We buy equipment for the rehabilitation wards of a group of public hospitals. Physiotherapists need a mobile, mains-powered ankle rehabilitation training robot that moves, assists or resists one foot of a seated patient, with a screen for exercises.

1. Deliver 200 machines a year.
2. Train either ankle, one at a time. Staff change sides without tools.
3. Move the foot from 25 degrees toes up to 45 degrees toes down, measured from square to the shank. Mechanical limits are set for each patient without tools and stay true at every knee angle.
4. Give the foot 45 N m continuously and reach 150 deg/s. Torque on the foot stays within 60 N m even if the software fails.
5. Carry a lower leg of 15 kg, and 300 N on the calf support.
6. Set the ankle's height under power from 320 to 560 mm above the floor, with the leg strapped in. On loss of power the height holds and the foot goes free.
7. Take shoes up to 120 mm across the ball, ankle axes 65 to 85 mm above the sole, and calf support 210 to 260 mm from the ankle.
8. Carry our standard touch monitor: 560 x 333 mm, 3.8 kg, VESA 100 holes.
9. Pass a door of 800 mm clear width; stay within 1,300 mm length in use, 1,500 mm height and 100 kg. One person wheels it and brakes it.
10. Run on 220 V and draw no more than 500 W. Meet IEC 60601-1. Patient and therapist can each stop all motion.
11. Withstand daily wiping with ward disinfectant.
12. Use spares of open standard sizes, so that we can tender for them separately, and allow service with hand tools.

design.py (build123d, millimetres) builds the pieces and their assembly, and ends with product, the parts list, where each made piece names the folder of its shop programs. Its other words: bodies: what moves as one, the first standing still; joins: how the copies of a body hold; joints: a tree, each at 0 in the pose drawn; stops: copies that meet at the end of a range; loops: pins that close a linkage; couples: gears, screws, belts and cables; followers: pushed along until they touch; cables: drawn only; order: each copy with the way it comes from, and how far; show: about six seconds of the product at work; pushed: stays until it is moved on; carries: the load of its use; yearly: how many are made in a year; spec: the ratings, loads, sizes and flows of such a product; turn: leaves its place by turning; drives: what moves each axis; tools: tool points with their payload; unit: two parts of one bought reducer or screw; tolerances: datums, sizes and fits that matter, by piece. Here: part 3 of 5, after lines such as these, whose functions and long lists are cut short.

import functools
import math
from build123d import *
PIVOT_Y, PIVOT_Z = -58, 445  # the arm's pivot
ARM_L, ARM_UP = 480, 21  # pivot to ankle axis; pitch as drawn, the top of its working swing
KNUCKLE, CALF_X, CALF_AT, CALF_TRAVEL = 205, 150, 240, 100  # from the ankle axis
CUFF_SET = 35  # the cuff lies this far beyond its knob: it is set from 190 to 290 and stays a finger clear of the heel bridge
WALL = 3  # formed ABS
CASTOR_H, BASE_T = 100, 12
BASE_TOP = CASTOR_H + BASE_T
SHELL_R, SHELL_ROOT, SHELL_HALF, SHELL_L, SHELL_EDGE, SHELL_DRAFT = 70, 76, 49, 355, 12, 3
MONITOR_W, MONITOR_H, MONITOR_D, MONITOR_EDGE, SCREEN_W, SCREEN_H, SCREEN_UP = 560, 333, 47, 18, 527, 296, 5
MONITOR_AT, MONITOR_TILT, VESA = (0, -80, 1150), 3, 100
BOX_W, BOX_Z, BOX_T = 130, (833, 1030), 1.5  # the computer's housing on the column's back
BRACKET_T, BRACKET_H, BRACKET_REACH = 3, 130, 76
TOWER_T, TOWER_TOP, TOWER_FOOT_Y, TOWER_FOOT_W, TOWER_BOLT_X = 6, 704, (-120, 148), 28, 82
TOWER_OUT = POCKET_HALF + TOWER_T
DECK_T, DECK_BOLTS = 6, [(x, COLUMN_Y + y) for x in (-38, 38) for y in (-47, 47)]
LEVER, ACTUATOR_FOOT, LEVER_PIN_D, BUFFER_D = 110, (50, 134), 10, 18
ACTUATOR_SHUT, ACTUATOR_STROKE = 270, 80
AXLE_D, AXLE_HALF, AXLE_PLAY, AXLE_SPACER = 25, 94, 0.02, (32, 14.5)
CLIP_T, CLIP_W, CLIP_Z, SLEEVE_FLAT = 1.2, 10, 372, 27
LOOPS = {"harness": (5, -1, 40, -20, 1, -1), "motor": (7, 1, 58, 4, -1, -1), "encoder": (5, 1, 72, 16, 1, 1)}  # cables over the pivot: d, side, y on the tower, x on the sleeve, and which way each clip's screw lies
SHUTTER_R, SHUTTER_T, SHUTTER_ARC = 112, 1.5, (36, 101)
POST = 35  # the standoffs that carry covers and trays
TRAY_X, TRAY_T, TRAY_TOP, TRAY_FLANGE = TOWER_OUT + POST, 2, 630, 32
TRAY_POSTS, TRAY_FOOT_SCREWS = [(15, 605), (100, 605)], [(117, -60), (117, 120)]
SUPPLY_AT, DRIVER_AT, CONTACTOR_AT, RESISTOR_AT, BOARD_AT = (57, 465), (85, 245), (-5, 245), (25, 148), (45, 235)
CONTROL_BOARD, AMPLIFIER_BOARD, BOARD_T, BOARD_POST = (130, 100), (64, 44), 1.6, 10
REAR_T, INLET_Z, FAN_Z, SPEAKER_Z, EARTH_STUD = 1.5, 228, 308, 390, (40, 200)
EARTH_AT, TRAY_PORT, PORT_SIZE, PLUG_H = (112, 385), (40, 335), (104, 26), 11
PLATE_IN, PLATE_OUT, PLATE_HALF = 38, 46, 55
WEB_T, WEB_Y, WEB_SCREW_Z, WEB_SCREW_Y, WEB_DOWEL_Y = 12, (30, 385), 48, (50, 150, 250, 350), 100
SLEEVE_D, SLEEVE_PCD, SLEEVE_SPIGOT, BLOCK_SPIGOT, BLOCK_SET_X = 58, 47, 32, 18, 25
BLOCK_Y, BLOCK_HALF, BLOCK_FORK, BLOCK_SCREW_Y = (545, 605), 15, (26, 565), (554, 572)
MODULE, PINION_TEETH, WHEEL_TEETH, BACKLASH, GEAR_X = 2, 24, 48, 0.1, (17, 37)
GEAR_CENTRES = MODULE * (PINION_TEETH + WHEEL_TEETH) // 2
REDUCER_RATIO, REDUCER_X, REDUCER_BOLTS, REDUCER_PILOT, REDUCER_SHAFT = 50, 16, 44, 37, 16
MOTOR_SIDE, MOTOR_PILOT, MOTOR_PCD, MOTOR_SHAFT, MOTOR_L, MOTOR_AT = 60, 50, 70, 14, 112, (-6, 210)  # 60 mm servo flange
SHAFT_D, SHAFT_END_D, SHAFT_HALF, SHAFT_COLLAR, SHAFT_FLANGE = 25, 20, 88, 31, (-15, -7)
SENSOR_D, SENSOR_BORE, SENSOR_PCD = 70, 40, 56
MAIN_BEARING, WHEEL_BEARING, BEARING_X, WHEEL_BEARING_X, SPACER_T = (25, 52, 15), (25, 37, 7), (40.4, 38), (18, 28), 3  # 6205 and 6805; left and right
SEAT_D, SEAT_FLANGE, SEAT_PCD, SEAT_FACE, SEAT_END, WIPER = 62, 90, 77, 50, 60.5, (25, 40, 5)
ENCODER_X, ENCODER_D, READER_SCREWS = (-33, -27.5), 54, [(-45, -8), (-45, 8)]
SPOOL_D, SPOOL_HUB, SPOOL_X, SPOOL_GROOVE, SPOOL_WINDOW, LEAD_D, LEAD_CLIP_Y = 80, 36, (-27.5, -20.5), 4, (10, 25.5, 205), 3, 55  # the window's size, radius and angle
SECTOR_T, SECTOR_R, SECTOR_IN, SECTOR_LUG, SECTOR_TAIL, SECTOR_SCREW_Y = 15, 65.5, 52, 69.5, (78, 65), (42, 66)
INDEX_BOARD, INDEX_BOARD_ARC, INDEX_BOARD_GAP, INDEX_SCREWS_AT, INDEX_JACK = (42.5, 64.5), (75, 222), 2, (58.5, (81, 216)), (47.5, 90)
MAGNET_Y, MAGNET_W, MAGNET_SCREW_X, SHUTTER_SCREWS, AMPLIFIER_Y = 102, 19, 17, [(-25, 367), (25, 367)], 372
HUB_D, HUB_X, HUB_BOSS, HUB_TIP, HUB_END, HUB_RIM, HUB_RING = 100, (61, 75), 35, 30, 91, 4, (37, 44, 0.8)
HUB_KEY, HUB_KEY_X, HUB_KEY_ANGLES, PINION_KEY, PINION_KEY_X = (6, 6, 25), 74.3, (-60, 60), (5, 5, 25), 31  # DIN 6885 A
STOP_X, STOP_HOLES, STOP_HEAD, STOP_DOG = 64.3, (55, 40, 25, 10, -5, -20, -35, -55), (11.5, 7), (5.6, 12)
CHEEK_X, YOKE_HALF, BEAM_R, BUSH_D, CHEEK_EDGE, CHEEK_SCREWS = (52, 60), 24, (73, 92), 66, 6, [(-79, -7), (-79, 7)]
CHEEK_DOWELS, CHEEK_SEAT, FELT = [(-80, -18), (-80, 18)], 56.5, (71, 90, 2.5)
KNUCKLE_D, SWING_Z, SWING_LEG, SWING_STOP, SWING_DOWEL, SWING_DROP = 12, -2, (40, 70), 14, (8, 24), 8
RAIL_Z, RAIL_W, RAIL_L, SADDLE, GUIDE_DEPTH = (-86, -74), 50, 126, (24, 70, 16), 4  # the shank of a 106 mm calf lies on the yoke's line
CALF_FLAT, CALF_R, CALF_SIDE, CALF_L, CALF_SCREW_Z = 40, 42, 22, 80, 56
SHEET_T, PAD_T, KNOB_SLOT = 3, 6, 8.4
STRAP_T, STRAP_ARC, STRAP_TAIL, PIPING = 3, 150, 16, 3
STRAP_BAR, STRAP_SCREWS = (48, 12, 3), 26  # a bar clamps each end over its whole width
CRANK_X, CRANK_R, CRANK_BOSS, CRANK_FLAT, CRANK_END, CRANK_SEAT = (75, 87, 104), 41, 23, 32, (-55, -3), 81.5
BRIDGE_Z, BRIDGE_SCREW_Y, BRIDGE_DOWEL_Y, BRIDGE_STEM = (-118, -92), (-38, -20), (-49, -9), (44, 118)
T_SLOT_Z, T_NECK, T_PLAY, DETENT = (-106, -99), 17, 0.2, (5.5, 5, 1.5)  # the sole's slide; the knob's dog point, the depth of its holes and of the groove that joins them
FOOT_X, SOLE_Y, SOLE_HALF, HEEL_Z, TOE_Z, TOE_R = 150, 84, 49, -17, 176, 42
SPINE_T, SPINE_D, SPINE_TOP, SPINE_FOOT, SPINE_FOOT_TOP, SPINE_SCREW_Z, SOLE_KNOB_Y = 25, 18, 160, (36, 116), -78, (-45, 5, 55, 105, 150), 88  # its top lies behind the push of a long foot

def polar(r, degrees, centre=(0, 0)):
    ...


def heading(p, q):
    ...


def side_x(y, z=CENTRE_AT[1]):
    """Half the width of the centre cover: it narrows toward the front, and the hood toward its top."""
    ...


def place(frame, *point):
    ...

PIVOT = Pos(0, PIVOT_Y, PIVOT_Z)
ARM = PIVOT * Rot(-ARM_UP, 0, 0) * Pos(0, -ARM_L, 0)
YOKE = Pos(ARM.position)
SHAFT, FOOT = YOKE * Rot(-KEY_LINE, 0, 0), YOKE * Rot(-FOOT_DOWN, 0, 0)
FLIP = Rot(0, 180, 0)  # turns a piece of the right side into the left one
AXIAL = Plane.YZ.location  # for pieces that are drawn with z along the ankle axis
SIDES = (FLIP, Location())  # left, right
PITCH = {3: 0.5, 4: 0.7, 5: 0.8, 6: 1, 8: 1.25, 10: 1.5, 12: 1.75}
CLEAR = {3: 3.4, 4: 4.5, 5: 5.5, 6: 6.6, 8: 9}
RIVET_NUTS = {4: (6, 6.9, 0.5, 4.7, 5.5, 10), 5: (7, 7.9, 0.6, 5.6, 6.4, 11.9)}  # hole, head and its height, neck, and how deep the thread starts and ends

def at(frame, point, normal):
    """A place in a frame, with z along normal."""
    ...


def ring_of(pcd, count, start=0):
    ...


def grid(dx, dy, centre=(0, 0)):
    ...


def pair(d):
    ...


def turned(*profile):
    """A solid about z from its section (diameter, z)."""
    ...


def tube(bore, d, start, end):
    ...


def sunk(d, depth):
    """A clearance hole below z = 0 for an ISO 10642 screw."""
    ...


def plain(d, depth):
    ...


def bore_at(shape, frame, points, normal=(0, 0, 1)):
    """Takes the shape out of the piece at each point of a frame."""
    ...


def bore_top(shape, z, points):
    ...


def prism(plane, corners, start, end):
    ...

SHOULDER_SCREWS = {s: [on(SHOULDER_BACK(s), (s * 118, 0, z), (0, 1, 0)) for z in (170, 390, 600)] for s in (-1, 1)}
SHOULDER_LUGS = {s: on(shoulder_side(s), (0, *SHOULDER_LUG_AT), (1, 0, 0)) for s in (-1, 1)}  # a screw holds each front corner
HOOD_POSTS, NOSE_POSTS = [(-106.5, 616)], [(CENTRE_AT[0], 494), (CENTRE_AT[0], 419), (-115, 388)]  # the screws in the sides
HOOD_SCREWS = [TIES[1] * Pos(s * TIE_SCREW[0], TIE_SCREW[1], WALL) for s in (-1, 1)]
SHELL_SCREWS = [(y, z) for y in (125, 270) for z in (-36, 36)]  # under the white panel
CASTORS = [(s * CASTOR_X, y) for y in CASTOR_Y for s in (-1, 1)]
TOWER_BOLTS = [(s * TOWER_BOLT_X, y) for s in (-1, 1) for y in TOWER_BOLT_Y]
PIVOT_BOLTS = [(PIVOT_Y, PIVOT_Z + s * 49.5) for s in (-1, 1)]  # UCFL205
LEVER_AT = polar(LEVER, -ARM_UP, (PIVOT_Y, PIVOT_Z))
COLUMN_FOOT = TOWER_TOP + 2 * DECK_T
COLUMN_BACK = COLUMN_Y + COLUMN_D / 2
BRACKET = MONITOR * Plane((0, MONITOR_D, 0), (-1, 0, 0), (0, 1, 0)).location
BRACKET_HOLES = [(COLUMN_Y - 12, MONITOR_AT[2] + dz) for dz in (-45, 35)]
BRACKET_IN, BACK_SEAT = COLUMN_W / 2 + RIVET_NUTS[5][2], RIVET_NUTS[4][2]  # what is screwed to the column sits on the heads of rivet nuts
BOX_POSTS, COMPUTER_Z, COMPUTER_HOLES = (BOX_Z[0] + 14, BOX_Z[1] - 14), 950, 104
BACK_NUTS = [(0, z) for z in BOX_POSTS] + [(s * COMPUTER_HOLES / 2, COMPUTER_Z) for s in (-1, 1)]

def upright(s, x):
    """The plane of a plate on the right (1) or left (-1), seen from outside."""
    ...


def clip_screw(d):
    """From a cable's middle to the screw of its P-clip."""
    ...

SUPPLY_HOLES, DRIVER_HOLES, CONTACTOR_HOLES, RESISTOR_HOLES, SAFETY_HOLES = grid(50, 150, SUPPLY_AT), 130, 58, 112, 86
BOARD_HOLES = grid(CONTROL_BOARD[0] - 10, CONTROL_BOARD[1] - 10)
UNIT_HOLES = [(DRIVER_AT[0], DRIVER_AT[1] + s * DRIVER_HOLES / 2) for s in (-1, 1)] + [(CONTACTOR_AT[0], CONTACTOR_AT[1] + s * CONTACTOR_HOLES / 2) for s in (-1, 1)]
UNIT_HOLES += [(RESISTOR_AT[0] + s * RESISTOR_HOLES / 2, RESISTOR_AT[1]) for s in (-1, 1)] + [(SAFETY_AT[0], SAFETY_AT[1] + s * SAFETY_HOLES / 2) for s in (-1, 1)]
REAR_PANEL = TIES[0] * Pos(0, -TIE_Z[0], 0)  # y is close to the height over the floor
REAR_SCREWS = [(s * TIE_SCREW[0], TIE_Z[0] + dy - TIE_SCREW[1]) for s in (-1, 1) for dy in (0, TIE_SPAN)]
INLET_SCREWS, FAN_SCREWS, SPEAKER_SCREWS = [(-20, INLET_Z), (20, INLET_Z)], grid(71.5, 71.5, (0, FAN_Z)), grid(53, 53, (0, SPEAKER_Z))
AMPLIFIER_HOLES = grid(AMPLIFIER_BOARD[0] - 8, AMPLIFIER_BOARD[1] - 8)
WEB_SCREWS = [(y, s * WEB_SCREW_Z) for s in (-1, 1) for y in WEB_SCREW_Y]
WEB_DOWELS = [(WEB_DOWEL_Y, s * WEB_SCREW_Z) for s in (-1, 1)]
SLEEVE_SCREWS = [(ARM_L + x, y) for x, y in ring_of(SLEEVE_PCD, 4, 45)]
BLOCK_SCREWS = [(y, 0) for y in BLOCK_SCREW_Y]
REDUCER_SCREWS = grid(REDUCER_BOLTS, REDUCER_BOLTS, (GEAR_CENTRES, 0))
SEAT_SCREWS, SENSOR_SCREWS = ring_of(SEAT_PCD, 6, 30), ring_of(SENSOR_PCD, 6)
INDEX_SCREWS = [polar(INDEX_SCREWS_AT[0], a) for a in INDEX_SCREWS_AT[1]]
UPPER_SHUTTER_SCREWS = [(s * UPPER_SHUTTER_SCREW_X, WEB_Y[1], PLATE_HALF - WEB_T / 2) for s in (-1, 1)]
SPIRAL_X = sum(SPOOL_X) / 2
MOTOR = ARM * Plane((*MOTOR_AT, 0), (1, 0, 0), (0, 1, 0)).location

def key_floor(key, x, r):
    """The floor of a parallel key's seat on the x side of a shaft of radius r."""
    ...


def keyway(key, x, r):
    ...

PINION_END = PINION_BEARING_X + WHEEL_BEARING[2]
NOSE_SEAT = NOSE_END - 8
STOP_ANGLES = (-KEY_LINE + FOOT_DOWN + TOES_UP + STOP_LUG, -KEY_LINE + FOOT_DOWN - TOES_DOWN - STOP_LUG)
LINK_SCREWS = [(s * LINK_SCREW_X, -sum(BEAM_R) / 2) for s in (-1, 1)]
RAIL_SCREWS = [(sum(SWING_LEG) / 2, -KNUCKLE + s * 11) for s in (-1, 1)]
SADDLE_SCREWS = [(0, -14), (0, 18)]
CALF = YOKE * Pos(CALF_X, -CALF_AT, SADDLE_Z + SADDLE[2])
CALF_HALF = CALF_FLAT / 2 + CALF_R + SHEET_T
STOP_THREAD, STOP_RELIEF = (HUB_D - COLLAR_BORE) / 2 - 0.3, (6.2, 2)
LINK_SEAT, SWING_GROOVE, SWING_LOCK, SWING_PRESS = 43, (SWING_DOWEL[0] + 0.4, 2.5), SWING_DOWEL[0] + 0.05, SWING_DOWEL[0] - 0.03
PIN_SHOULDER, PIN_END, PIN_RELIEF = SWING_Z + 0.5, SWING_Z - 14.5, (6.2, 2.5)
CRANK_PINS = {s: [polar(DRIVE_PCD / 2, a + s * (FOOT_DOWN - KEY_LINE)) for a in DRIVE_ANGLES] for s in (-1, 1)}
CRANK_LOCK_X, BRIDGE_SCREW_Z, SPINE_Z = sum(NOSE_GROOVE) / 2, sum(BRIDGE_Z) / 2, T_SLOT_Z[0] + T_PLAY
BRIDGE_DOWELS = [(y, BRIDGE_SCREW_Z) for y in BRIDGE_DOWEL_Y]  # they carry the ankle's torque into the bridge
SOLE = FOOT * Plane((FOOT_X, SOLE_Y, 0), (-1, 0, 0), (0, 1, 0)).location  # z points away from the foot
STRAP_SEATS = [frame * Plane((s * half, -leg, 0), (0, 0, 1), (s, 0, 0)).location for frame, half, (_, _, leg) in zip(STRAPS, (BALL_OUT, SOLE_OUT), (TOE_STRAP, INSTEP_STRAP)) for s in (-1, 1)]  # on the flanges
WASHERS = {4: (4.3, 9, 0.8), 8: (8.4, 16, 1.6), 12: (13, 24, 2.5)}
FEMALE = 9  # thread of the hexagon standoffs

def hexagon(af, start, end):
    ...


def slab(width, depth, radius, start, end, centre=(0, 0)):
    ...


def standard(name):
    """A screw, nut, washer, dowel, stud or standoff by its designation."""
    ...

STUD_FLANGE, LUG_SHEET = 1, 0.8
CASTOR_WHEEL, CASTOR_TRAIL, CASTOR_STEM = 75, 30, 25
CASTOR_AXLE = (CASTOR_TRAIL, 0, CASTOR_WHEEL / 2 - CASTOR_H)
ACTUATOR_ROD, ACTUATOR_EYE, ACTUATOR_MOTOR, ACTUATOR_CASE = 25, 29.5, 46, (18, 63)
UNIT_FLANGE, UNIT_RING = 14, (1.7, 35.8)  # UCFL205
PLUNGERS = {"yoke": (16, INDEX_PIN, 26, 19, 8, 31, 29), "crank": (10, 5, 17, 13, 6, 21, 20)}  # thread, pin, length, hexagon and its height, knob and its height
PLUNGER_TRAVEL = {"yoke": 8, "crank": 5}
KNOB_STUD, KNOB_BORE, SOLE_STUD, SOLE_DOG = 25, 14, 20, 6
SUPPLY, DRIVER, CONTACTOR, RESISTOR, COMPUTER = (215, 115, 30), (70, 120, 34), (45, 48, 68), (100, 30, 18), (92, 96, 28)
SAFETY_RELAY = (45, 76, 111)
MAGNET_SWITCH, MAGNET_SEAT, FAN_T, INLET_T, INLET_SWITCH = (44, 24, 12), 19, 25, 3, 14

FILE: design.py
def make_castor_fork():
    trail, _, axle = CASTOR_AXLE
    with BuildPart() as fork:
        add([tube(12.2, 44, -7.7, -5.2), slab(31, 34, 0, -7.7, -5.2) - plain(12.2, 9)])
        for y in (-17, 14.5):
            add(prism(Plane.XZ, [(-15.5, -6), (trail - 8, axle - 12, 8), (trail + 14, axle - 6, 8), (15.5, -6)], y, y + 2.5))
        add(prism(Plane.XZ, [(10, -20.5), (trail + 20, -23), (trail + 24, -29), (79.5, -29), (79.5, -26), (trail + 25, -26), (trail + 21, -20), (10, -17.5)], -14.5, 14.5))  # brake pedal
        add(at(Location(), CASTOR_AXLE, (0, 1, 0)) * turned((0, -20), (13.6, -20), (13.6, -16), (8, -16), (8, 16), (13.6, 16), (13.6, 20), (0, 20)))
    return fork.part


def make_castor_wheel():
    half = [(8.2, 14.3), (18, 14.3), (18, 6), (55, 6), (55, 12.5), (CASTOR_WHEEL - 10, 12.5), (CASTOR_WHEEL - 3, 11), (CASTOR_WHEEL, 7.5)]
    with BuildPart() as wheel:
        add(at(Location(), CASTOR_AXLE, (0, 1, 0)) * turned(*half, *[(d, -z) for d, z in reversed(half)]))
    return wheel.part


def make_actuator_housing():
    (low, high), top = ACTUATOR_CASE, ACTUATOR_SHUT - 22
    with BuildPart() as housing:
        add(slab(ACTUATOR_MOTOR + 52, 52, 25, low, high, (-ACTUATOR_MOTOR / 2, 0)))
        add(prism(Plane.XZ, [(-14, low), (-14, -14, 13), (14, -14, 13), (14, low)], -ACTUATOR_EYE / 2, ACTUATOR_EYE / 2))
        add(turned((ACTUATOR_ROD + 0.3, high), (38, high), (38, top - 14), (41, top - 14), (41, top), (ACTUATOR_ROD + 0.3, top)))
        add(Pos(-ACTUATOR_MOTOR, 0) * turned((0, high), (42, high), (42, high + 89), (36, high + 92), (0, high + 92)))  # motor
        add(at(Location(), (-ACTUATOR_MOTOR, 22, high - 9), (0, 1, 0)) * tube(0, 11, 0, 12))  # cable gland
        bore_at(plain(10.2, ACTUATOR_EYE), Location(), [(0, ACTUATOR_EYE / 2, 0)], (0, 1, 0))
        add(slab(40, TOWER_T + 0.6, 0, -20, 12), mode=Mode.SUBTRACT)
    return housing.part


def make_actuator_rod():
    end = ACTUATOR_SHUT + ACTUATOR_ROD / 2
    with BuildPart() as rod:
        add(turned((0, ACTUATOR_CASE[1] + 0.1), (ACTUATOR_ROD, ACTUATOR_CASE[1] + 0.1), (ACTUATOR_ROD, end - 2), (ACTUATOR_ROD - 4, end), (0, end)))
        bore_at(plain(10.2, 2 * ACTUATOR_ROD), Location(), [(0, ACTUATOR_ROD, ACTUATOR_SHUT)], (0, 1, 0))
    return rod.part


def make_pivot_housing():
    """The flanged housing with the outer ring of its insert."""
    with BuildPart() as housing:
        add(prism(Plane.XY, [(0, -37, 34), (86, 0, 12), (0, 37, 34), (-86, 0, 12)], 0, UNIT_FLANGE))
        add(turned((0, UNIT_FLANGE), (64, UNIT_FLANGE), (62, 27), (0, 27)))
        add(turned((0, 0), (52, 0), (52, 7.5), (33.8, 7.5), (33.8, 24.5), (50, 24.5), (50, 27), (0, 27)), mode=Mode.SUBTRACT)
        add(at(Location(), (0, 30, 21), (0, 1, 0)) * turned((0, 0), (7, 0), (7, 8), (4.4, 8), (4.4, 12), (0, 12)))  # grease nipple
        bore_top(plain(16, UNIT_FLANGE), UNIT_FLANGE, [(z - PIVOT_Z, 0) for _, z in PIVOT_BOLTS])
    return housing.part


GRUBS = [at(Location(), (*polar(AXLE_D / 2, a), UNIT_RING[1] - 5), (*polar(1, a), 0)) for a in (0, 120)]


def make_pivot_ring():
    with BuildPart() as ring:
        add(turned((AXLE_D, UNIT_RING[0]), (33.7, UNIT_RING[0]), (33.7, UNIT_RING[1] - 0.6), (32.5, UNIT_RING[1]), (AXLE_D, UNIT_RING[1])))
        add([grub * tube(0, 6, -1, 6) for grub in GRUBS], mode=Mode.SUBTRACT)
    return ring.part


ADAPTER_L, REDUCER_END, REDUCER_COLLAR, INPUT_D = 55, PINION_END - 0.5, 20, 10
COUPLING_D, COUPLING_Z, COUPLING_SCREW_Z = 30, (-52, -8), (-18, -43)  # from the motor's flange
MOTOR_Y = MOTOR_AT[1] - GEAR_CENTRES  # from the reducer's output
MOTOR_SCREWS, MOTOR_FLANGE = ring_of(MOTOR_PCD, 4, 45), 7


def make_reducer_housing():
    """Drawn about its output's axis: the bevel box, the planetary stages and the motor's adapter."""
    half, stages = MOTOR_SIDE / 2, at(Location(), (0, 0, MOTOR_AT[0]), (1, 0, 0))
    with BuildPart() as housing:
        add([slab(MOTOR_SIDE, MOTOR_SIDE, 4, -PLATE_IN, REDUCER_X), tube(0, REDUCER_PILOT - 0.04, -PLATE_IN - 3, -PLATE_IN)])
        add([stages * tube(0, MOTOR_SIDE - 2, half, MOTOR_Y - ADAPTER_L), stages * slab(MOTOR_SIDE, MOTOR_SIDE, 4, MOTOR_Y - ADAPTER_L, MOTOR_Y)])
        add(tube(0, REDUCER_COLLAR + 0.2, -21, REDUCER_X), mode=Mode.SUBTRACT)
        add(stages * turned((0, 0), (INPUT_D + 0.2, 0), (INPUT_D + 0.2, MOTOR_Y + COUPLING_Z[0] - 1), (COUPLING_D + 4, MOTOR_Y + COUPLING_Z[0] - 1), (COUPLING_D + 4, MOTOR_Y - 4), (MOTOR_PILOT, MOTOR_Y - 4), (MOTOR_PILOT, MOTOR_Y), (0, MOTOR_Y)), mode=Mode.SUBTRACT)
        bore_at(plain(5, 12), stages * Pos(0, 0, MOTOR_Y), MOTOR_SCREWS)
        bore_top(plain(8, 16), MOTOR_AT[0] + half, [(MOTOR_Y + z, 0) for z in COUPLING_SCREW_Z])  # a key reaches the coupling's screws
        bore_at(plain(5, 12), Pos(0, 0, -PLATE_IN), grid(REDUCER_BOLTS, REDUCER_BOLTS), (0, 0, -1))
    return housing.part


def make_reducer_input():
    with BuildPart() as shaft:
        add(tube(0, INPUT_D, REDUCER_COLLAR / 2 + 0.3 - MOTOR_Y, -34))
        add(slab(2, INPUT_D, 0, COUPLING_Z[0], -34, (INPUT_D / 2, 0)), mode=Mode.SUBTRACT)
    return shaft.part


def make_safety_coupling():
    """Its balls leave their detents at the set torque and part the motor from the ankle; set screws hold both shafts by their flats."""
    # its two halves are drawn engaged, as one piece
    low, high = COUPLING_Z
    with BuildPart() as coupling:
        add(turned((0, -33), (INPUT_D + 0.02, -33), (INPUT_D + 0.02, low), (COUPLING_D, low), (COUPLING_D, high), (MOTOR_SHAFT + 0.02, high), (MOTOR_SHAFT + 0.02, -31), (0, -31)))
        bore_at(plain(6, COUPLING_D / 2), Location(), [(COUPLING_D / 2, 0, z) for z in COUPLING_SCREW_Z], (1, 0, 0))
    return coupling.part


def make_reducer_output():
    with BuildPart() as shaft:
        add(turned((0, -20), (REDUCER_COLLAR, -20), (REDUCER_COLLAR, GEAR_X[0]), (REDUCER_SHAFT - 0.02, GEAR_X[0]), (REDUCER_SHAFT - 0.02, REDUCER_END - 0.5), (REDUCER_SHAFT - 1, REDUCER_END), (0, REDUCER_END)))
        add(keyway(PINION_KEY, PINION_KEY_X, REDUCER_SHAFT / 2), mode=Mode.SUBTRACT)
    return shaft.part


def make_motor_stator():
    """Case and windings, with the encoder's cap and two sockets at the back."""
    cap = MOTOR_L - 26
    with BuildPart() as stator:
        add([slab(MOTOR_SIDE, MOTOR_SIDE, 4, 0, cap), tube(0, MOTOR_PILOT - 0.04, -3, 0), slab(MOTOR_SIDE - 8, MOTOR_SIDE - 8, 18, cap, MOTOR_L)])
        add([slab(16, 16, 5, MOTOR_FLANGE, cap, (1.1 * x, 1.1 * y)) for x, y in MOTOR_SCREWS], mode=Mode.SUBTRACT)
        bore_top(plain(CLEAR[5], MOTOR_FLANGE), MOTOR_FLANGE, MOTOR_SCREWS)
        add(turned((0, -3), (MOTOR_SHAFT + 0.1, -3), (MOTOR_SHAFT + 0.1, 16), (33, 16), (33, cap - 14), (MOTOR_SHAFT + 0.1, cap - 14), (MOTOR_SHAFT + 0.1, cap + 1), (0, cap + 1)), mode=Mode.SUBTRACT)
        add([slab(14, 12, 2, MOTOR_L, MOTOR_L + 8, (16, s * 11)) for s in (-1, 1)])
    return stator.part

def make_motor_rotor():
    end = MOTOR_L - 26
    with BuildPart() as rotor:
        add(turned((0, -30), (MOTOR_SHAFT, -30), (MOTOR_SHAFT, 17), (32, 17), (32, end - 15), (MOTOR_SHAFT, end - 15), (MOTOR_SHAFT, end), (0, end)))
        add(slab(2, MOTOR_SHAFT, 0, -30, -10, (MOTOR_SHAFT / 2, 0)), mode=Mode.SUBTRACT)
    return rotor.part


def make_torque_sensor():
    low, high = SHAFT_FLANGE[1], GEAR_X[0]
    with BuildPart() as sensor:
        add(turned((SENSOR_BORE, low), (SENSOR_D, low), (SENSOR_D, low + 10), (SENSOR_D - 4, low + 10), (SENSOR_D - 4, high - 10), (SENSOR_D, high - 10), (SENSOR_D, high), (SENSOR_BORE, high)))
        bore_top(plain(5, 10), high, SENSOR_SCREWS)
        bore_top(plain(5, 10), low + 10, SENSOR_SCREWS)
    return sensor.part


def make_encoder_ring():
    return tube(SHAFT_COLLAR, ENCODER_D, *ENCODER_X)


READER_T = 10


def make_encoder_head():
    with BuildPart() as head:
        add(slab(22, 24, 2, -PLATE_IN, READER_T - PLATE_IN, (-ENCODER_D / 2 - 11.5, 0)))
        bore_top(plain(CLEAR[3], READER_T), READER_T - PLATE_IN, READER_SCREWS)
    return head.part


def make_magnet_switch():
    width, depth, high = MAGNET_SWITCH
    with BuildPart() as switch:
        add([slab(width, depth, 3, 0, high), slab(MAGNET_W, MAGNET_W, 2, 0, MAGNET_SEAT)])
        bore_top(plain(CLEAR[4], high) + plain(8, high - 5), high, [(s * MAGNET_SCREW_X, 0) for s in (-1, 1)])
    return switch.part


def plunger_body(kind):
    d, pin, length, af, high = PLUNGERS[kind][:5]
    with BuildPart() as body:
        add([turned((0, -length), (d - 1.5, -length), (d, 0.75 - length), (d, 0), (0, 0)), hexagon(af, 0, high)])
        add(tube(0, pin + 0.06, -length, high), mode=Mode.SUBTRACT)
    return body.part


def plunger_pin(kind):
    _, pin, length, _, high, d, tall = PLUNGERS[kind]
    low, tip = high + 0.3, -length - PLUNGER_TRAVEL[kind]
    with BuildPart() as plunger:
        add(turned((0, tip), (0.84 * pin, tip), (pin, tip + 0.08 * pin), (pin, low), (0, low)))
        with BuildSketch(Plane.XZ):
            with BuildLine():
                knob = Spline((0.31 * d, low), (0.33 * d, low + 0.3 * tall), (d / 2, low + 0.65 * tall), (0.35 * d, low + 0.9 * tall), (0, low + tall), tangents=((0, 1), (-1, 0)))
                Polyline(knob @ 1, (0, low), knob @ 0)
            make_face()
        revolve(axis=Axis.Z)
    return plunger.part


def star_knob(stud):
    """DIN 6336, 40 across, with an M8 stud or bush."""
    with BuildPart() as knob:
        with BuildSketch(Plane.XY.offset(13)) as star:
            Circle(20)
            with PolarLocations(22.4, 7):
                Circle(6, mode=Mode.SUBTRACT)
            fillet(star.vertices(), 2.4)
        extrude(amount=13)
        chamfer(knob.faces().sort_by(Axis.Z)[-1].edges(), 1.5)
        add(tube(0, 14, 0, 13))
        add(plain(8, stud) if stud else tube(0, 8, 0, KNOB_BORE), mode=Mode.ADD if stud else Mode.SUBTRACT)
    return knob.part


def make_sole_knob():
    with BuildPart() as knob:
        add([star_knob(SOLE_STUD - SOLE_DOG), plain(DETENT[0], SOLE_STUD)])
    return knob.part


def make_monitor_housing():
    """Drawn from the middle of its face, with y toward the back."""
    with BuildPart() as housing:
        add(Plane.XZ * slab(MONITOR_W, MONITOR_H, 5, -MONITOR_EDGE, 0))
        chamfer(housing.faces().sort_by(Axis.Y)[0].edges(), 1)
        with BuildSketch(Plane.XZ.offset(-MONITOR_EDGE)):
            RectangleRounded(MONITOR_W - 40, MONITOR_H - 36, 30)
        with BuildSketch(Plane.XZ.offset(-MONITOR_D)):
            RectangleRounded(MONITOR_W - 200, MONITOR_H - 120, 30)
        loft()
        add([Plane.XZ * slab(SCREEN_W + lap, SCREEN_H + lap, 0, -4, front, (0, SCREEN_UP)) for lap, front in ((0, 0), (9, -1.5))], mode=Mode.SUBTRACT)
        bore_at(plain(4, 10), Location(), [(x, MONITOR_D, z) for x, z in grid(VESA, VESA)], (0, 1, 0))
        add([at(Location(), (MONITOR_W / 2 - 25 - 16 * k, 9, -MONITOR_H / 2), (0, 0, -1)) * tube(0, 7, 0, 1) for k in range(5)])  # menu keys
    return housing.part


def make_monitor_screen():
    with BuildPart() as screen:
        add(Plane.XZ * slab(SCREEN_W + 6, SCREEN_H + 6, 0, -4, -1.5, (0, SCREEN_UP)))
    return screen.part


def eared(size, holes, fins=0):
    """A cased unit with a mounting ear under each screw."""
    width, length, high = size
    with BuildPart() as unit:
        add(slab(width, length, 2, 0, high))
        for x, y in holes:
            add(slab(abs(x) + 10, abs(y) + 10, 2, 0, 2, (x / 2, y / 2)))
        if fins:
            add([slab(3, length, 0, high - 5, high, ((k - (fins - 1) / 2) * 7, 0)) for k in range(fins)], mode=Mode.SUBTRACT)
        bore_top(plain(CLEAR[4], 2), 2, holes)
    return unit.part


def make_computer():
    return eared(COMPUTER, [(s * COMPUTER_HOLES / 2, 0) for s in (-1, 1)], 11)


def make_servo_driver():
    return eared(DRIVER, [(0, s * DRIVER_HOLES / 2) for s in (-1, 1)], 8)


def make_contactor():
    return eared(CONTACTOR, [(0, s * CONTACTOR_HOLES / 2) for s in (-1, 1)])


def make_safety_relay():
    return eared(SAFETY_RELAY, [(0, s * SAFETY_HOLES / 2) for s in (-1, 1)])


def make_braking_resistor():
    return eared(RESISTOR, [(s * RESISTOR_HOLES / 2, 0) for s in (-1, 1)])


def make_supply():
    """An enclosed supply; nine screw terminals lie under a guard at its -y end."""
    length, width, high = SUPPLY
    with BuildPart() as supply:
        add([slab(width, length - 17, 0, 0, high, (0, 8.5)), slab(width, length, 0, 0, 1.5), slab(87, 17, 0, 0, high - 5, (0, 8.5 - length / 2))])
        add([slab(7, 8, 0, 9, 16, (9.5 * k, 4 - length / 2)) for k in range(-4, 5)], mode=Mode.SUBTRACT)
        add([slab(width - 20, 4, 0, high - 1, high, (0, 9 * k)) for k in range(-8, 11)], mode=Mode.SUBTRACT)
        bore_top(plain(4, 5), 5, grid(50, 150))
    return supply.part


def make_inlet():
    with BuildPart() as inlet:
        add([prism(Plane.XY, [(-15.5, -26, 2), (15.5, -26, 2), (26, 0, 6), (15.5, 26, 2), (-15.5, 26, 2), (-26, 0, 6)], 0, INLET_T), slab(27.1, 47.1, 2.3, -24, 0)])
        add(prism(Plane.XY, [(-12.3, -22), (12.3, -22), (12.3, -10), (7.3, -5), (-7.3, -5), (-12.3, -10)], -13.5, INLET_T), mode=Mode.SUBTRACT)
        add([slab(2, 4, 0, -14, 1.5, p) for p in ((-7, -15.5), (7, -15.5), (0, -11.5))])
        add(slab(19.2, 13, 0, -6, INLET_T, (0, INLET_SWITCH)), mode=Mode.SUBTRACT)
        bore_top(sunk(3, INLET_T), INLET_T, [(x, 0) for x, _ in INLET_SCREWS])
    return inlet.part


def make_rocker():
    return prism(Plane.XZ, [(-8.2, -3), (8.2, -3), (8.8, 3.2), (0, 1.8), (-8.8, 3.2)], -6.3, 6.3)


def make_fan():
    with BuildPart() as fan:
        add([slab(80, 80, 4, 0, 4), tube(0, 79.6, 0, FAN_T), slab(80, 80, 4, FAN_T - 4, FAN_T)])
        add([slab(19, 7.5, 3, 0, FAN_T, (44.8, 0)).rotate(Axis.Z, 45 + 90 * k) for k in range(4)])  # corner posts
        add(tube(35, 76.4, 0, FAN_T), mode=Mode.SUBTRACT)
        add([Rot(0, 0, a) * slab(78, 4, 0, 0, 3) for a in (0, 90)])
        add([Rot(0, 0, k * 360 / 7) * Pos(26, 0, 14) * Rot(40, 0, 0) * slab(21, 22, 2, -0.6, 0.6) for k in range(7)])
        bore_top(plain(4.3, FAN_T), FAN_T, grid(71.5, 71.5))
    return fan.part


def make_speaker():
    with BuildPart() as speaker:
        add([slab(66, 66, 6, 0, 1), turned((0, 0), (59, 0), (50, 19), (43, 19), (45, 22), (45, 30), (43, 33), (0, 33))])
        add(turned((0, 0), (56, 0), (19, 15), (0, 11)), mode=Mode.SUBTRACT)  # cone
        bore_top(plain(3.6, 1), 1, grid(53, 53))
    return speaker.part


STOP_RISE, STOP_TRAVEL, BUTTON_TRAVEL = 28, 5, 3


def make_stop_body():
    """The operator with its two contact blocks."""
    return turned((0, -47), (21, -47), (21, -13), (22, -13), (22, 0), (29.5, 0), (29.5, 6.5), (27, 8), (18.3, 8), (18.3, 7 - STOP_TRAVEL), (0, 7 - STOP_TRAVEL))


def make_stop_head():
    with BuildPart() as head:
        add(turned((0, 7.2), (18, 7.2), (18, 8.3 + STOP_TRAVEL), (26, 8.3 + STOP_TRAVEL), (32, 20), (32, STOP_RISE), (0, STOP_RISE)))
        fillet(head.edges().sort_by(Axis.Z)[-1], 2)
    return head.part


def make_button_body():
    return turned((0, -37), (14, -37), (14, -30), (20, -30), (20, -16), (22, -16), (22, 0), (25, 0), (25, 1.4), (23.4, 2.2), (17.2, 2.2), (17.2, -0.4 - BUTTON_TRAVEL), (0, -0.4 - BUTTON_TRAVEL))


def make_button_cap():
    return turned((0, -0.3), (17, -0.3), (17, 2.3), (16.6, 2.5), (0, 2.5))


def make_socket():
    return turned((0, -16), (7, -16), (7, -9), (9, -9), (9, 0), (12, 0), (12, 1.5), (11, 2), (6.5, 2), (6.5, -6), (0, -6))


def panel_nut(d, af):
    with BuildPart() as nut:
        add(hexagon(af, -WALL - 3, -WALL))
        add(plain(d, WALL + 3), mode=Mode.SUBTRACT)
    return nut.part


# ================================================================ where the pieces sit
RIGHT, LEFT = upright(1, TRAY_X + TRAY_T), upright(-1, TRAY_X + TRAY_T)  # the trays' outer faces; on the left, x runs toward the patient
CASTOR_FRAMES = [Pos(x, y, CASTOR_H) * Rot(0, 0, 90) for x, y in CASTORS]
ACTUATOR = Plane((0, *ACTUATOR_FOOT), (0, *polar(1, heading(ACTUATOR_FOOT, LEVER_AT) - 90)), (0, *polar(1, heading(ACTUATOR_FOOT, LEVER_AT)))).location
ROD_OUT = math.dist(ACTUATOR_FOOT, LEVER_AT) - ACTUATOR_SHUT
PIVOT_UNITS = [PIVOT * side * AXIAL * Pos(0, 0, TOWER_OUT) * Rot(0, 0, 90) for side in SIDES]
SLEEVE = ARM * AXIAL * Pos(ARM_L, 0, 0)
AXLE = SLEEVE * Rot(0, 0, -45)
LEVER_PIN = ARM * AXIAL * Pos(ARM_L + LEVER, 0, 0)
PLATES, CHEEKS, HUBS = ([frame * side * AXIAL for side in SIDES] for frame in (ARM, YOKE, SHAFT))
DRIVE, TRAIN = ARM * AXIAL, SHAFT * AXIAL  # both have z along the ankle axis
AMPLIFIER = DRIVE * Pos(AMPLIFIER_Y, 0, BOARD_POST - PLATE_IN)
CONTROLLER = LEFT * Pos(-BOARD_AT[0], BOARD_AT[1], BOARD_POST)
MAGNET_KEY = ARM * Pos(0, MAGNET_Y, PLATE_HALF + MAGNET_SEAT)
INDEX_SEAT = DRIVE * Pos(0, 0, -SECTOR_T / 2 - INDEX_BOARD_GAP - BOARD_T)  # the index board's back
LEAD_CLIP = ARM * Plane((SPIRAL_X, LEAD_CLIP_Y, PLATE_HALF - WEB_T), (1, 0, 0), (0, 0, -1)).location
HUB_KEYS = [hub * Rot(0, 0, a) * key_floor(HUB_KEY, HUB_KEY_X, SHAFT_END_D / 2).location for hub in HUBS for a in HUB_KEY_ANGLES]
MAIN_BEARINGS = [plate * Pos(0, 0, x) for plate, x in zip(PLATES, BEARING_X)]
STOP_SCREWS = [at(YOKE, (s * STOP_X, *polar(HUB_D / 2, a)), (0, *polar(1, a))) for s in (-1, 1) for a in STOP_ANGLES]
YOKE_PLUNGER, CRANK = at(YOKE, (0, -BEAM_R[1], 0), (0, -1, 0)), FOOT * AXIAL
CRANKS = {1: CRANK, -1: FOOT * Pos(2 * FOOT_X, 0, 0) * FLIP * AXIAL}  # for the right and for the left hub
CRANK_PLUNGERS = [at(crank, (-CRANK_FLAT, 0, CRANK_LOCK_X), (-1, 0, 0)) for crank in CRANKS.values()]
SWING = YOKE * Pos(0, -KNUCKLE, 0)
CLAMPS = [at(SWING, (0, 0, SWING_Z), (0, 0, -1)), at(YOKE, (CALF_X, CUFF_SET - CALF_AT, RAIL_Z[0]), (0, 0, -1))]
KNOBS = [clamp * Pos(0, 0, WASHERS[8][2]) for clamp in CLAMPS]
SOLE_KNOB = at(FOOT, (FOOT_X, SOLE_KNOB_Y, SPINE_Z + DETENT[1] - SOLE_STUD), (0, 0, -1))
BACK = Plane((0, COLUMN_BACK + BACK_SEAT, 0), (-1, 0, 0), (0, 1, 0)).location  # on the rivet nuts in the column's back; y is up
INSIDE = REAR_PANEL * Rot(0, 180, 0)
INLET = REAR_PANEL * Pos(0, INLET_Z, REAR_T)
ROCKER = INLET * Pos(0, INLET_SWITCH, INLET_T - 1)
FOOT_PIN = Pos(0, *ACTUATOR_FOOT) * FLIP * AXIAL * Pos(0, 0, ACTUATOR_EYE / 2 - 30)
EARTH = upright(1, TOWER_OUT) * Pos(*EARTH_AT) * Rot(0, 0, -90)
PANEL_EARTH = INSIDE * Pos(-EARTH_STUD[0], EARTH_STUD[1]) * Rot(0, 0, 90)
EARTH_LUGS = [stud * Pos(0, 0, STUD_FLANGE) for stud in (EARTH, PANEL_EARTH)]


def seats(frames, z, points, normal=(0, 0, 1)):
    return [at(frame * Pos(0, 0, z), point, normal) for frame in (frames if isinstance(frames, list) else [frames]) for point in points]


def flanks(x, points):
    """Seats on both sides of the cabinet, left then right; x may be worked out from the point."""
    return [at(Location(), (s * (x(*p) if callable(x) else x), *p), (s, 0, 0)) for s in (-1, 1) for p in points]


def mirrored(points):
    return [(-x, y) for x, y in points]


def on_cranks(x, points, sense=1):
    """Seats on both foot cranks, at the station x of the right one and facing the foot."""
    return [at(FOOT, (FOOT_X - s * (FOOT_X - x), *p), (s * sense, 0, 0)) for s in CRANKS for p in points]


CUFF_SEATS = [CALF * Plane((s * CALF_HALF, 0, CALF_SCREW_Z), (0, 1, 0), (s, 0, 0)).location for s in (-1, 1)]
LUGS = [SHOULDER_LUGS[s] * Rot(0, 0, -90 * s) for s in (-1, 1)]  # y is up
CLIPS = {name: [Plane((s * TOWER_OUT, y, CLIP_Z), (0, first, 0), (s, 0, 0)).location, ARM * Plane((x, ARM_L, SLEEVE_FLAT), (second, 0, 0), (0, 0, 1)).location]
         for name, (_, s, y, x, first, second) in LOOPS.items()}  # on the tower, on the sleeve
STANDOFF = "standoff M{}x{} brass hexagon, male-female, stud {}".format
# Nuts that are not self-locking, and all screws on the shaft, gears and foot support, are set with thread locker.
FASTENERS = {
    "Castor nut": ("DIN1587 M12", seats(Location(), BASE_TOP, CASTORS)),
    "Tower bolt": ("ISO4762 M8x16", seats(Location(), BASE_TOP + TOWER_T, TOWER_BOLTS)),
    "Actuator washer": ("ISO7089 M8", seats(FOOT_PIN, 0, [(0, 0)], (0, 0, -1))),
    "Actuator nut": ("ISO10511 M8", seats(FOOT_PIN, -WASHERS[8][2], [(0, 0)], (0, 0, -1))),
    "Pivot washer": ("ISO7089 M12", flanks(TOWER_OUT + UNIT_FLANGE, PIVOT_BOLTS)),
    "Pivot bolt": ("ISO4017 M12x30", flanks(TOWER_OUT + UNIT_FLANGE + 2 * WASHERS[12][2], PIVOT_BOLTS)),
    "Axle set screw": ("ISO4026 M8x12", [at(AXLE, (0, AXLE_D / 2 + 11, 0), (0, 1, 0))]),
    "Grub screw": ("ISO4026 M6x5", [unit * grub * Pos(0, 0, 5 - AXLE_PLAY / 2) for unit in PIVOT_UNITS for grub in GRUBS]),
    "Coupling screw": ("ISO4026 M6x8", [at(MOTOR, (MOTOR_SHAFT / 2 + 7, 0, COUPLING_SCREW_Z[0]), (1, 0, 0))]),
    "Input screw": ("ISO4026 M6x10", [at(MOTOR, (INPUT_D / 2 + 9, 0, COUPLING_SCREW_Z[1]), (1, 0, 0))]),
    "Lever set screw": ("ISO4026 M6x10", [at(ARM, (BLOCK_SET_X, BLOCK_Y[1], 0), (0, 1, 0))]),
    "Lever pin": ("ISO2338 10x120", seats(LEVER_PIN, -60, [(0, 0)])),
    "Clip screw": ("ISO7380 M4x8", [CLIPS[name][k] * Pos(clip_screw(d), 0, 2 * CLIP_T) for k in (0, 1) for name, (d, *_) in LOOPS.items()] + [LEAD_CLIP * Pos(clip_screw(LEAD_D), 0, 2 * CLIP_T)]),
    "Column bolt": ("ISO4762 M6x12", seats(Location(), COLUMN_FOOT, DECK_BOLTS)),
    "Short standoff": (STANDOFF(4, POST, 6), flanks(TOWER_OUT, NOSE_POSTS[:2] + TRAY_POSTS)),
    "Housing standoff": (STANDOFF(4, POST, 10), seats(BACK, 0, BACK_NUTS[:2])),
    "Hood standoff": (STANDOFF(4, POST + 1, 6), flanks(TOWER_OUT, HOOD_POSTS)),
    "Nose standoff": (STANDOFF(4, POST + 2, 6), flanks(TOWER_OUT, NOSE_POSTS[2:])),
    "Hood screw": ("ISO7380 M4x10", flanks(lambda y, z: side_x(y, z) + 0.12, HOOD_POSTS) + HOOD_SCREWS),
    "Nose screw": ("ISO7380 M4x10", flanks(lambda y, z: side_x(y) + 0.06, NOSE_POSTS)),
    "Tray screw": ("ISO7380 M4x8", flanks(TRAY_X + TRAY_T, TRAY_POSTS)),
    "Tray foot screw": ("ISO4762 M5x12", seats(Location(), BASE_TOP + TRAY_T, mirrored(TRAY_FOOT_SCREWS) + TRAY_FOOT_SCREWS)),
    "Supply screw": ("ISO7380 M4x6", seats(LEFT, -TRAY_T, mirrored(SUPPLY_HOLES), (0, 0, -1)) + seats(RIGHT, -TRAY_T, SUPPLY_HOLES, (0, 0, -1))),
    "Unit screw": ("ISO7380 M4x6", seats(RIGHT, 2, UNIT_HOLES)),
    "Unit nut": ("CLINCH M4", seats(RIGHT, -TRAY_T, UNIT_HOLES, (0, 0, -1))),
    "Computer screw": ("ISO7380 M4x12", seats(BACK, 2, BACK_NUTS[2:])),
    "Board nut": ("CLINCH M3", seats(CONTROLLER, -BOARD_POST - TRAY_T, BOARD_HOLES, (0, 0, -1))),
    "Board standoff": (STANDOFF(3, BOARD_POST, 6), seats(CONTROLLER, -BOARD_POST, BOARD_HOLES) + seats(AMPLIFIER, -BOARD_POST, AMPLIFIER_HOLES)),
    "Board screw": ("ISO7380 M3x6", seats(CONTROLLER, BOARD_T, BOARD_HOLES) + seats(AMPLIFIER, BOARD_T, AMPLIFIER_HOLES)),
    "Cover screw": ("ISO7380 M4x8", SHOULDER_SCREWS[-1] + SHOULDER_SCREWS[1] + LUGS),
    "Cover nut": ("CLINCH M4", seats(SHOULDER_SCREWS[-1] + SHOULDER_SCREWS[1], -WALL - TRAY_T, [(0, 0)], (0, 0, -1))),
    "Panel screw": ("ISO7380 M4x8", seats(REAR_PANEL, REAR_T, REAR_SCREWS)),
    "Inlet screw": ("ISO10642 M3x10", seats(REAR_PANEL, REAR_T + INLET_T, INLET_SCREWS)),
    "Speaker screw": ("ISO7380 M3x8", seats(REAR_PANEL, REAR_T, SPEAKER_SCREWS)),
    "Fan screw": ("ISO7380 M4x35", seats(REAR_PANEL, REAR_T, FAN_SCREWS)),
    "Panel nut": ("ISO4032 M3", seats(INSIDE, 0, INLET_SCREWS) + seats(INSIDE, 1, SPEAKER_SCREWS)),
    "Fan nut": ("ISO4032 M4", seats(INSIDE, FAN_T, FAN_SCREWS)),
    "Monitor screw": ("ISO4762 M4x10", seats(BRACKET, BRACKET_T, grid(VESA, VESA))),
    "Bracket screw": ("ISO7380 M5x16", flanks(BRACKET_IN + BRACKET_T, BRACKET_HOLES)),
    "Housing screw": ("ISO7380 M4x8", seats(BACK, POST + BOX_T, BACK_NUTS[:2])),
    "Web dowel": ("ISO2338 6x16", seats(PLATES, PLATE_OUT - 16, WEB_DOWELS)),
    "Plate screw": ("ISO10642 M5x16", seats(PLATES, PLATE_OUT, WEB_SCREWS + SLEEVE_SCREWS + BLOCK_SCREWS)),
    "Reducer screw": ("ISO10642 M5x16", seats(PLATES[0], PLATE_OUT, REDUCER_SCREWS)),
    "Motor screw": ("ISO4762 M5x16", seats(MOTOR, MOTOR_FLANGE, MOTOR_SCREWS)),
    "Seat screw": ("ISO10642 M5x12", seats(PLATES, SEAT_FACE, SEAT_SCREWS)),
    "Sensor screw": ("ISO4762 M5x16", seats(TRAIN, SHAFT_FLANGE[0], SENSOR_SCREWS, (0, 0, -1))),
    "Wheel screw": ("ISO4762 M5x20", seats(TRAIN, GEAR_X[1] - 8, SENSOR_SCREWS)),
    "Encoder screw": ("ISO4762 M3x16", seats(DRIVE, READER_T - PLATE_IN, READER_SCREWS)),
    "Sector screw": ("ISO10642 M5x20", seats([ARM * side for side in SIDES], SECTOR_TAIL[1], [(0, y) for y in SECTOR_SCREW_Y])),
    "Switch screw": ("ISO4762 M4x12", seats(ARM * Pos(0, MAGNET_Y, 0), PLATE_HALF + 5, pair(2 * MAGNET_SCREW_X))),
    "Index screw": ("ISO7380 M3x8", seats(INDEX_SEAT, 0, INDEX_SCREWS, (0, 0, -1))),
    "Shutter screw": ("ISO7380 M4x10", seats(ARM * FLIP, PLATE_HALF + SHUTTER_T, SHUTTER_SCREWS) + seats(ARM * Pos(0, SHUTTER_T, 0), 0, UPPER_SHUTTER_SCREWS, (0, 1, 0))),
    "Shell screw": ("ISO10642 M4x10", seats(PLATES, SHELL_HALF, SHELL_SCREWS)),
    "Hub screw": ("ISO4762 M8x25", seats(HUBS, NOSE_SEAT, [(0, 0)])),
    "Cheek dowel": ("ISO2338 5x16", seats(CHEEKS, CHEEK_X[0] - 10, CHEEK_DOWELS)),
    "Cheek screw": ("ISO7380 M6x20", seats(CHEEKS, CHEEK_SEAT, CHEEK_SCREWS)),
    "Knuckle screw": ("ISO4762 M6x30", seats(YOKE, LINK_SEAT, LINK_SCREWS)),
    "Knob washer": ("ISO7089 M8", CLAMPS),
    "Rail screw": ("ISO4762 M8x25", seats(YOKE, RAIL_Z[0], RAIL_SCREWS, (0, 0, -1))),
    "Saddle screw": ("ISO10642 M4x12", seats(CALF, SHEET_T, SADDLE_SCREWS)),
    "Cuff stud": ("STUD M4x16", seats(CUFF_SEATS, -SHEET_T, pair(STRAP_SCREWS))),
    "Cuff nut": ("ISO10511 M4", seats(CUFF_SEATS, STRAP_T + STRAP_BAR[2], pair(STRAP_SCREWS))),
    "Drive pin": ("ISO2338 6x18", [seat for s, crank in CRANKS.items() for seat in seats(crank, CRANK_X[1] - 18, CRANK_PINS[s])]),
    "Bridge dowel": ("ISO2338 6x24", on_cranks(CRANK_X[1] - 10, BRIDGE_DOWELS)),
    "Bridge screw": ("ISO4762 M6x20", on_cranks(CRANK_SEAT, [(y, BRIDGE_SCREW_Z) for y in BRIDGE_SCREW_Y], -1)),
    "Spine screw": ("ISO10642 M4x10", seats(SOLE, 0, [(0, z) for z in SPINE_SCREW_Z], (0, 0, -1))),
    "Strap screw": ("ISO7380 M4x16", seats(STRAP_SEATS, STRAP_T + STRAP_BAR[2], pair(STRAP_SCREWS))),
    "Strap nut": ("ISO10511 M4", seats(STRAP_SEATS, -SHEET_T, pair(STRAP_SCREWS), (0, 0, -1))),
}


def fitted(name):
    designation, places = FASTENERS[name]
    return [spot * standard(designation) for spot in places]


def each(places, piece):
    return [spot * piece for spot in places]


# ================================================================ the product
WHITE, BLUE, BLACK, ORANGE = "#eceef0 paint", "#a9bbd9 paint", "#1a1b1d paint", "#e2702a plastic"
STEEL, SHEET, ALLOY, SHEET_ALLOY = "mild steel S235", "steel DC01", "aluminium 6061-T6", "aluminium 5052-H32"
MADE = {
    (STEEL, WHITE): ["Base plate", "Actuator lug", "Shoulder lug", "Column", "Column foot", "Column cap", "Monitor bracket"],
    (STEEL, "#8492a8 paint"): ["Right tower side", "Left tower side", "Tower deck", "Rear tie", "Pocket floor", "Pivot nut"],
    (SHEET, WHITE): ["Computer housing", "Rear panel"],
    (SHEET, BLACK): ["Lower shutter", "Upper shutter"],
    ("galvanised steel DX51D", "zinc steel"): ["Right tray", "Left tray"],
    ("ABS", WHITE): ["Hood", "Nose", "Right shoulder", "Left shoulder", "Arm panel"],
    ("ABS", "white plastic"): ["Stop doubler"],
    ("ABS", BLUE): ["Left arm shell", "Right arm shell", "Upper bezel", "Lower bezel"],
    (ALLOY, "aluminium"): ["Arm plate", "Arm web", "Pivot sleeve", "Lever block", "Bearing seat", "Foot spine"],
    (ALLOY, "#1a1b1d anodised"): ["Yoke cheek", "Yoke beam", "Knuckle arm", "Swing arm", "Calf rail", "Calf saddle", "Right foot crank", "Left foot crank", "Heel bridge"],
    (SHEET_ALLOY, BLACK): ["Calf tray", "Strap bar"],
    (SHEET_ALLOY, "aluminium"): ["Foot plate", "Heel cup"],
    ("stainless steel 304", "stainless steel"): ["Hub", "Hub nose"],
    ("alloy steel 42CrMo4", "blackened steel"): ["Output shaft", "Gear wheel", "Pinion", "Knuckle pin", "Stop screw"],
    ("steel C45", "blackened steel"): ["Pivot axle", "Index sector", "Bearing spacer", "Axle spacer"],
    ("acetal (POM)", "black plastic"): ["Yoke bush", "Lead spool"],
    ("felt", "black fabric"): ["Friction washer"],
    ("ABS", ORANGE): ["Stop key"],
    ("foam", "#161617 plastic"): ["Calf pad", "Heel pad", "Sole pad"],
    ("fabric", "black fabric"): [f"{band} {half}" for band in ("Calf", "Toe", "Instep") for half in ("strap", "tongue")],
    ("FR4", "green plastic"): ["Control board", "Amplifier board", "Index board"],
}


def thread(male, d, start, end, pitch=None):
    return {"male": male, "d": d, "pitch": pitch or PITCH[d], "from": [round(v, 3) for v in start], "to": [round(v, 3) for v in end]}


def axial(male, d, start, end, points=((0, 0),), pitch=None):
    return [thread(male, d, (*p, start), (*p, end), pitch) for p in points]


def unit(name, parts):
    """The pieces of a bought unit: material, finish, grams and threads of each."""
    return {piece: {"bought": name, "material": material, "finish": finish, "grams": grams, **({"threads": threads[0]} if threads else {})}
            for piece, (material, finish, grams, *threads) in parts.items()}


def fastener(name):
    designation = FASTENERS[name][0]
    if not designation.startswith("standoff"):
        return {"bought": designation}
    d, length = (int(v) for v in designation.split()[1][1:].split("x"))
    threads = axial(True, d, 0, -int(designation.split()[-1])) + axial(False, d, length, length - min(FEMALE, length - 3))
    return unit(designation, {name: ("brass", "nickel", round(0.02 * d * d * length, 1), threads)})[name]

BOUGHT = {
    **unit("swivel castor 75 x 25, stem M12 x 25, brake, 60 kg", {"Castor head": ("zinc steel", "zinc steel", 69, axial(True, 12, 0, CASTOR_STEM)),
                                                                   "Castor fork": ("zinc steel", "zinc steel", 156), "Castor wheel": ("rubber", "grey", 101)}),
    **unit("two-bolt flange bearing UCFL205 with grub screws", {"Pivot bearing housing": ("cast iron", "green paint", 535), "Pivot bearing ring": ("bearing steel 100Cr6", "bright steel", 86, [thread(False, 6, place(grub, 0, 0, 0), place(grub, 0, 0, 4.3)) for grub in GRUBS])}),
    **unit(f"electric linear actuator 24 V 4 A, 6000 N, 5 mm/s, stroke {ACTUATOR_STROKE}, self-locking, with end switches and potentiometer",
           {"Actuator housing": ("aluminium and zinc", "aluminium", 1344), "Actuator rod": ("stainless steel", "chrome", 476)}),
    **unit("shoulder screw 10 x 30, M8, ISO 7379, 12.9", {"Actuator pin": ("alloy steel 12.9", "blackened steel", 33, axial(True, 8, -2.8, -13))}),
    **unit("polyurethane buffer sleeve 10 x 18 x 13", {"Buffer": ("rubber", "black rubber", 3)}),
    **unit("rubber grommet for a 25 mm hole, 25 x 19", {"Grommet": ("rubber", "black rubber", 3)}),
    **unit("rubber edge grommet strip for 2 mm sheet, cut to 240", {"Port edging": ("rubber", "black rubber", 3)}),
    **{name: piece for d, size in ((LEAD_D, "Lead"), (5, "Small"), (7, "Large")) for name, piece in unit(f"nylon P-clip {d} mm, 10 wide, M4, black", {f"{size} cable clip": ("pa6", "black plastic", 0.6)}).items()},
    **{name: piece for d, size, grams in ((4, "Small", 1.1), (5, "Large", 1.6)) for name, piece in unit(
        f"blind rivet nut M{d}, reduced head, sheet 0.5-3, steel", {f"{size} rivet nut": ("zinc steel", "zinc steel", grams, axial(False, d, -RIVET_NUTS[d][4], -RIVET_NUTS[d][5]))}).items()},
    **unit("spring lock washer DIN127 M12, 21.1 x 2.5", {"Spring washer": ("spring steel", "zinc steel", 4)}),
    **unit("wave spring washer for bearing 6205, 51.6 x 43.5 x 0.6, 100 N", {"Wave spring": ("spring steel", "blackened steel", 3)}),
    **unit("hardened dowel pin 8 m6 x 24, steel, ISO 8734", {"Swing dowel": ("bearing steel 100Cr6", "bright steel", 9.3)}),
    **unit("round spacer M3 x 2, bore 3.2, outside 6, nylon", {"Board spacer": ("pa6", "white plastic", 0.05)}),
    **unit("weld stud M4 x 12, ISO 13918 PT, steel 4.8, copper plated", {"Earth stud": (STEEL, "copper", 1, axial(True, 4, 2, 12))}),
    **unit("serrated flange nut M4, class 8, zinc plated", {"Earth nut": ("zinc steel", "zinc steel", 1.3, axial(False, 4, 0, 4.6))}),
    **unit("touch monitor 23.8 inch, 24 V 25 W, VESA 100", {"Monitor housing": ("ABS and steel", "#111214 plastic", 2900, [thread(False, 4, (x, MONITOR_D, z), (x, MONITOR_D - 10, z)) for x, z in grid(VESA, VESA)]),
                                                           "Monitor screen": ("glass", "#27476e glass", 900)}),
    **unit("fanless computer 24 V 20 W with CAN, HDMI, USB and audio out", {"Computer": ("aluminium", "aluminium", 380)}),
    **unit("emergency stop button 22 mm, twist release, 2 NC", {"Emergency stop body": ("pa6", ORANGE, 42, axial(True, 22, -0.5, -13, pitch=1.5)), "Emergency stop head": ("pa6", ORANGE, 9),
                                                                 "Emergency stop nut": ("pa6", "grey plastic", 4, axial(False, 22, -WALL, -WALL - 3, pitch=1.5))}),
    **unit("flush stainless push button 22 mm, 24 V 2 A, momentary", {"Button body": ("stainless steel 304", "stainless steel", 29, axial(True, 22, 0, -16, pitch=1)), "Button cap": ("stainless steel 304", "#55585c paint", 5),
                                                               "Button nut": ("brass", "nickel", 5, axial(False, 22, -WALL, -WALL - 3, pitch=1))}),
    **unit("keyed push-pull panel socket M9, 4 poles", {"Socket": ("brass", "black chrome", 6, axial(True, 9, 0, -9, pitch=0.6)), "Socket nut": ("brass", "nickel", 1, axial(False, 9, -WALL, -WALL - 3, pitch=0.6))}),
    **unit("enclosed medical power supply 230 V to 48 V 7.3 A, 350 W", {"Drive supply": ("aluminium", "aluminium", 760, axial(False, 4, 0, 5, grid(50, 150)))}),
    **unit("enclosed medical power supply 230 V to 24 V 8.8 A, 200 W", {"Logic supply": ("aluminium", "aluminium", 660, axial(False, 4, 0, 5, grid(50, 150)))}),
    **unit("servo driver 48 V, 6 A rated, 11 A peak, CANopen, with safe torque off and brake chopper", {"Servo driver": ("aluminium", "black paint", 420)}),
    **unit("safety relay 24 V, two channels, monitored reset, 3 NO contacts 6 A", {"Safety relay": ("pa6", "#e0b418 plastic", 260)}),
    **unit("dc contactor 48 V 25 A, coil 24 V 3 W, with a mirror contact", {"Contactor": ("pa6", "grey plastic", 240)}),
    **unit("aluminium-clad braking resistor 10 ohm 100 W", {"Braking resistor": ("aluminium", "aluminium", 130)}),
    **unit("crimp ring terminal M4, 1.5-2.5 mm2", {"Earth lug": ("copper", "tin", 1)}),
    **unit("mains inlet C14 with rocker switch and fuse, 250 V 10 A", {"Mains inlet": ("pa6", "black plastic", 28), "Mains rocker": ("pc", "red plastic", 2)}),
    **unit("fan 80 x 25, 24 V 2 W", {"Fan": ("pbt", "black plastic", 85)}),
    **unit("loudspeaker 66 mm, 8 ohm 5 W", {"Speaker": ("steel", "zinc steel", 130)}),
    **unit("magnetic safety-key switch with two reed contacts and a steel seat, 24 V", {"Magnetic stop switch": ("steel", "black paint", 45)}),
    "Magnet": {"bought": "MAGNET 15x3"},
    **unit("servo motor 60 mm, 48 V 200 W, 0.64 N m, 3000 rpm, with encoder", {"Ankle motor stator": ("aluminium and steel", "black paint", 820), "Ankle motor rotor": ("steel", "bright steel", 280)}),
    **unit(f"right-angle planetary reducer 60 mm, {REDUCER_RATIO}:1, 40 N m rated, 80 N m peak", {
        "Reducer housing": ("aluminium and steel", "aluminium", 1500, axial(False, 5, -PLATE_IN, 12 - PLATE_IN, grid(REDUCER_BOLTS, REDUCER_BOLTS))
                            + [thread(False, 5, (MOTOR_Y, x, MOTOR_AT[0] + y), (MOTOR_Y - 12, x, MOTOR_AT[0] + y)) for x, y in MOTOR_SCREWS]),
        "Reducer input": ("steel", "bright steel", 60), "Reducer output": ("steel", "bright steel", 130)}),
    **unit("ball-detent safety coupling 30 x 44, bores 14 and 10, set to 0.75 N m", {
        "Safety coupling": ("aluminium and steel", "aluminium", 110, [thread(False, 6, (COUPLING_D / 2, 0, z), (d / 2, 0, z)) for z, d in zip(COUPLING_SCREW_Z, (MOTOR_SHAFT, INPUT_D))])}),
    **unit("parallel key DIN6885 A 5 x 5 x 25, steel C45", {"Pinion key": ("steel C45", "bright steel", 4.7)}),
    **unit("parallel key DIN6885 A 6 x 6 x 25, steel C45", {"Hub key": ("steel C45", "bright steel", 6.7)}),
    **unit("wiper ring 25 x 40 x 5, NBR", {"Wiper seal": ("rubber NBR", "black rubber", 6)}),
    **unit("hollow flange torque sensor 100 N m, strain gauge bridge, 70 x 24", {
        "Torque sensor": ("stainless steel", "stainless steel", 380, axial(False, 5, SHAFT_FLANGE[1], SHAFT_FLANGE[1] + 10, SENSOR_SCREWS) + axial(False, 5, GEAR_X[0], GEAR_X[0] - 10, SENSOR_SCREWS))}),
    **unit("magnetic ring 54 x 31 for an absolute encoder", {"Encoder ring": ("stainless steel", "stainless steel", 60)}),
    **unit("absolute encoder read head, 5 V, SSI on RS-422, 18 bit", {"Encoder head": ("pa6", "black plastic", 12)}),
    **{name: piece for (kind, (d, pin, length, *_)), pitch, grams, action in zip(PLUNGERS.items(), (1.5, 1), (38, 10), ("with rest position", "spring return")) for name, piece in unit(
        f"index plunger M{d}x{pitch}, pin {pin}, travel {PLUNGER_TRAVEL[kind]}, {action}", {f"{kind.title()} plunger body": ("steel", "blackened steel", grams, axial(True, d, -1, -length, pitch=pitch)),
                                                                                            f"{kind.title()} plunger pin": ("steel pin with a pa6 knob", "black plastic", grams)}).items()},
    **unit("star knob 40, M8 bush, DIN 6336", {"Knuckle knob": ("pa6 with a steel insert", "black plastic", 22, axial(False, 8, 0, KNOB_BORE))}),
    **unit("star knob 40, M8x25 stud, DIN 6336", {"Slide knob": ("pa6 with a steel insert", "black plastic", 32, axial(True, 8, 0, -KNOB_STUD))}),
    **unit("star knob 40, M8x20 stud with a dog point 5.5 x 6, DIN 6336", {"Sole knob": ("pa6 with a steel insert", "black plastic", 30, axial(True, 8, 0, SOLE_DOG - SOLE_STUD))}),
    "Pinion bearing outer ring": {"bought": "BEARING 6805"}, "Pinion bearing inner ring": {"bought": "BEARING 6805"},
    "Main bearing outer ring": {"bought": "BEARING 6205"}, "Main bearing inner ring": {"bought": "BEARING 6205"}, "Wheel bearing": {"bought": "BEARING 6805"},
    **{name: fastener(name) for name in FASTENERS},
}
PLANNED = {"Knuckle pin": axial(True, 8, PIN_END, PIN_SHOULDER - PIN_RELIEF[1]), "Stop screw": axial(True, 8, -STOP_THREAD, -STOP_RELIEF[1])}


def one(*names):
    return [f"{name}-1" for name in names]


def two(*names):
    return [f"{name}-{k}" for name in names for k in (1, 2)]


def numbered(name, first, last):
    return [f"{name}-{k}" for k in range(first, last + 1)]


def some(name, first=1, last=None):
    """Copies of a fastener, by their numbers."""
    return numbered(name, first, last or len(FASTENERS[name][1]))


def every(*names):
    return [copy for name in names for copy in some(name)]


def put(copies, direction, travel):
    return [{"put": copies, "from": [round(v, 5) for v in direction], "travel": travel}]
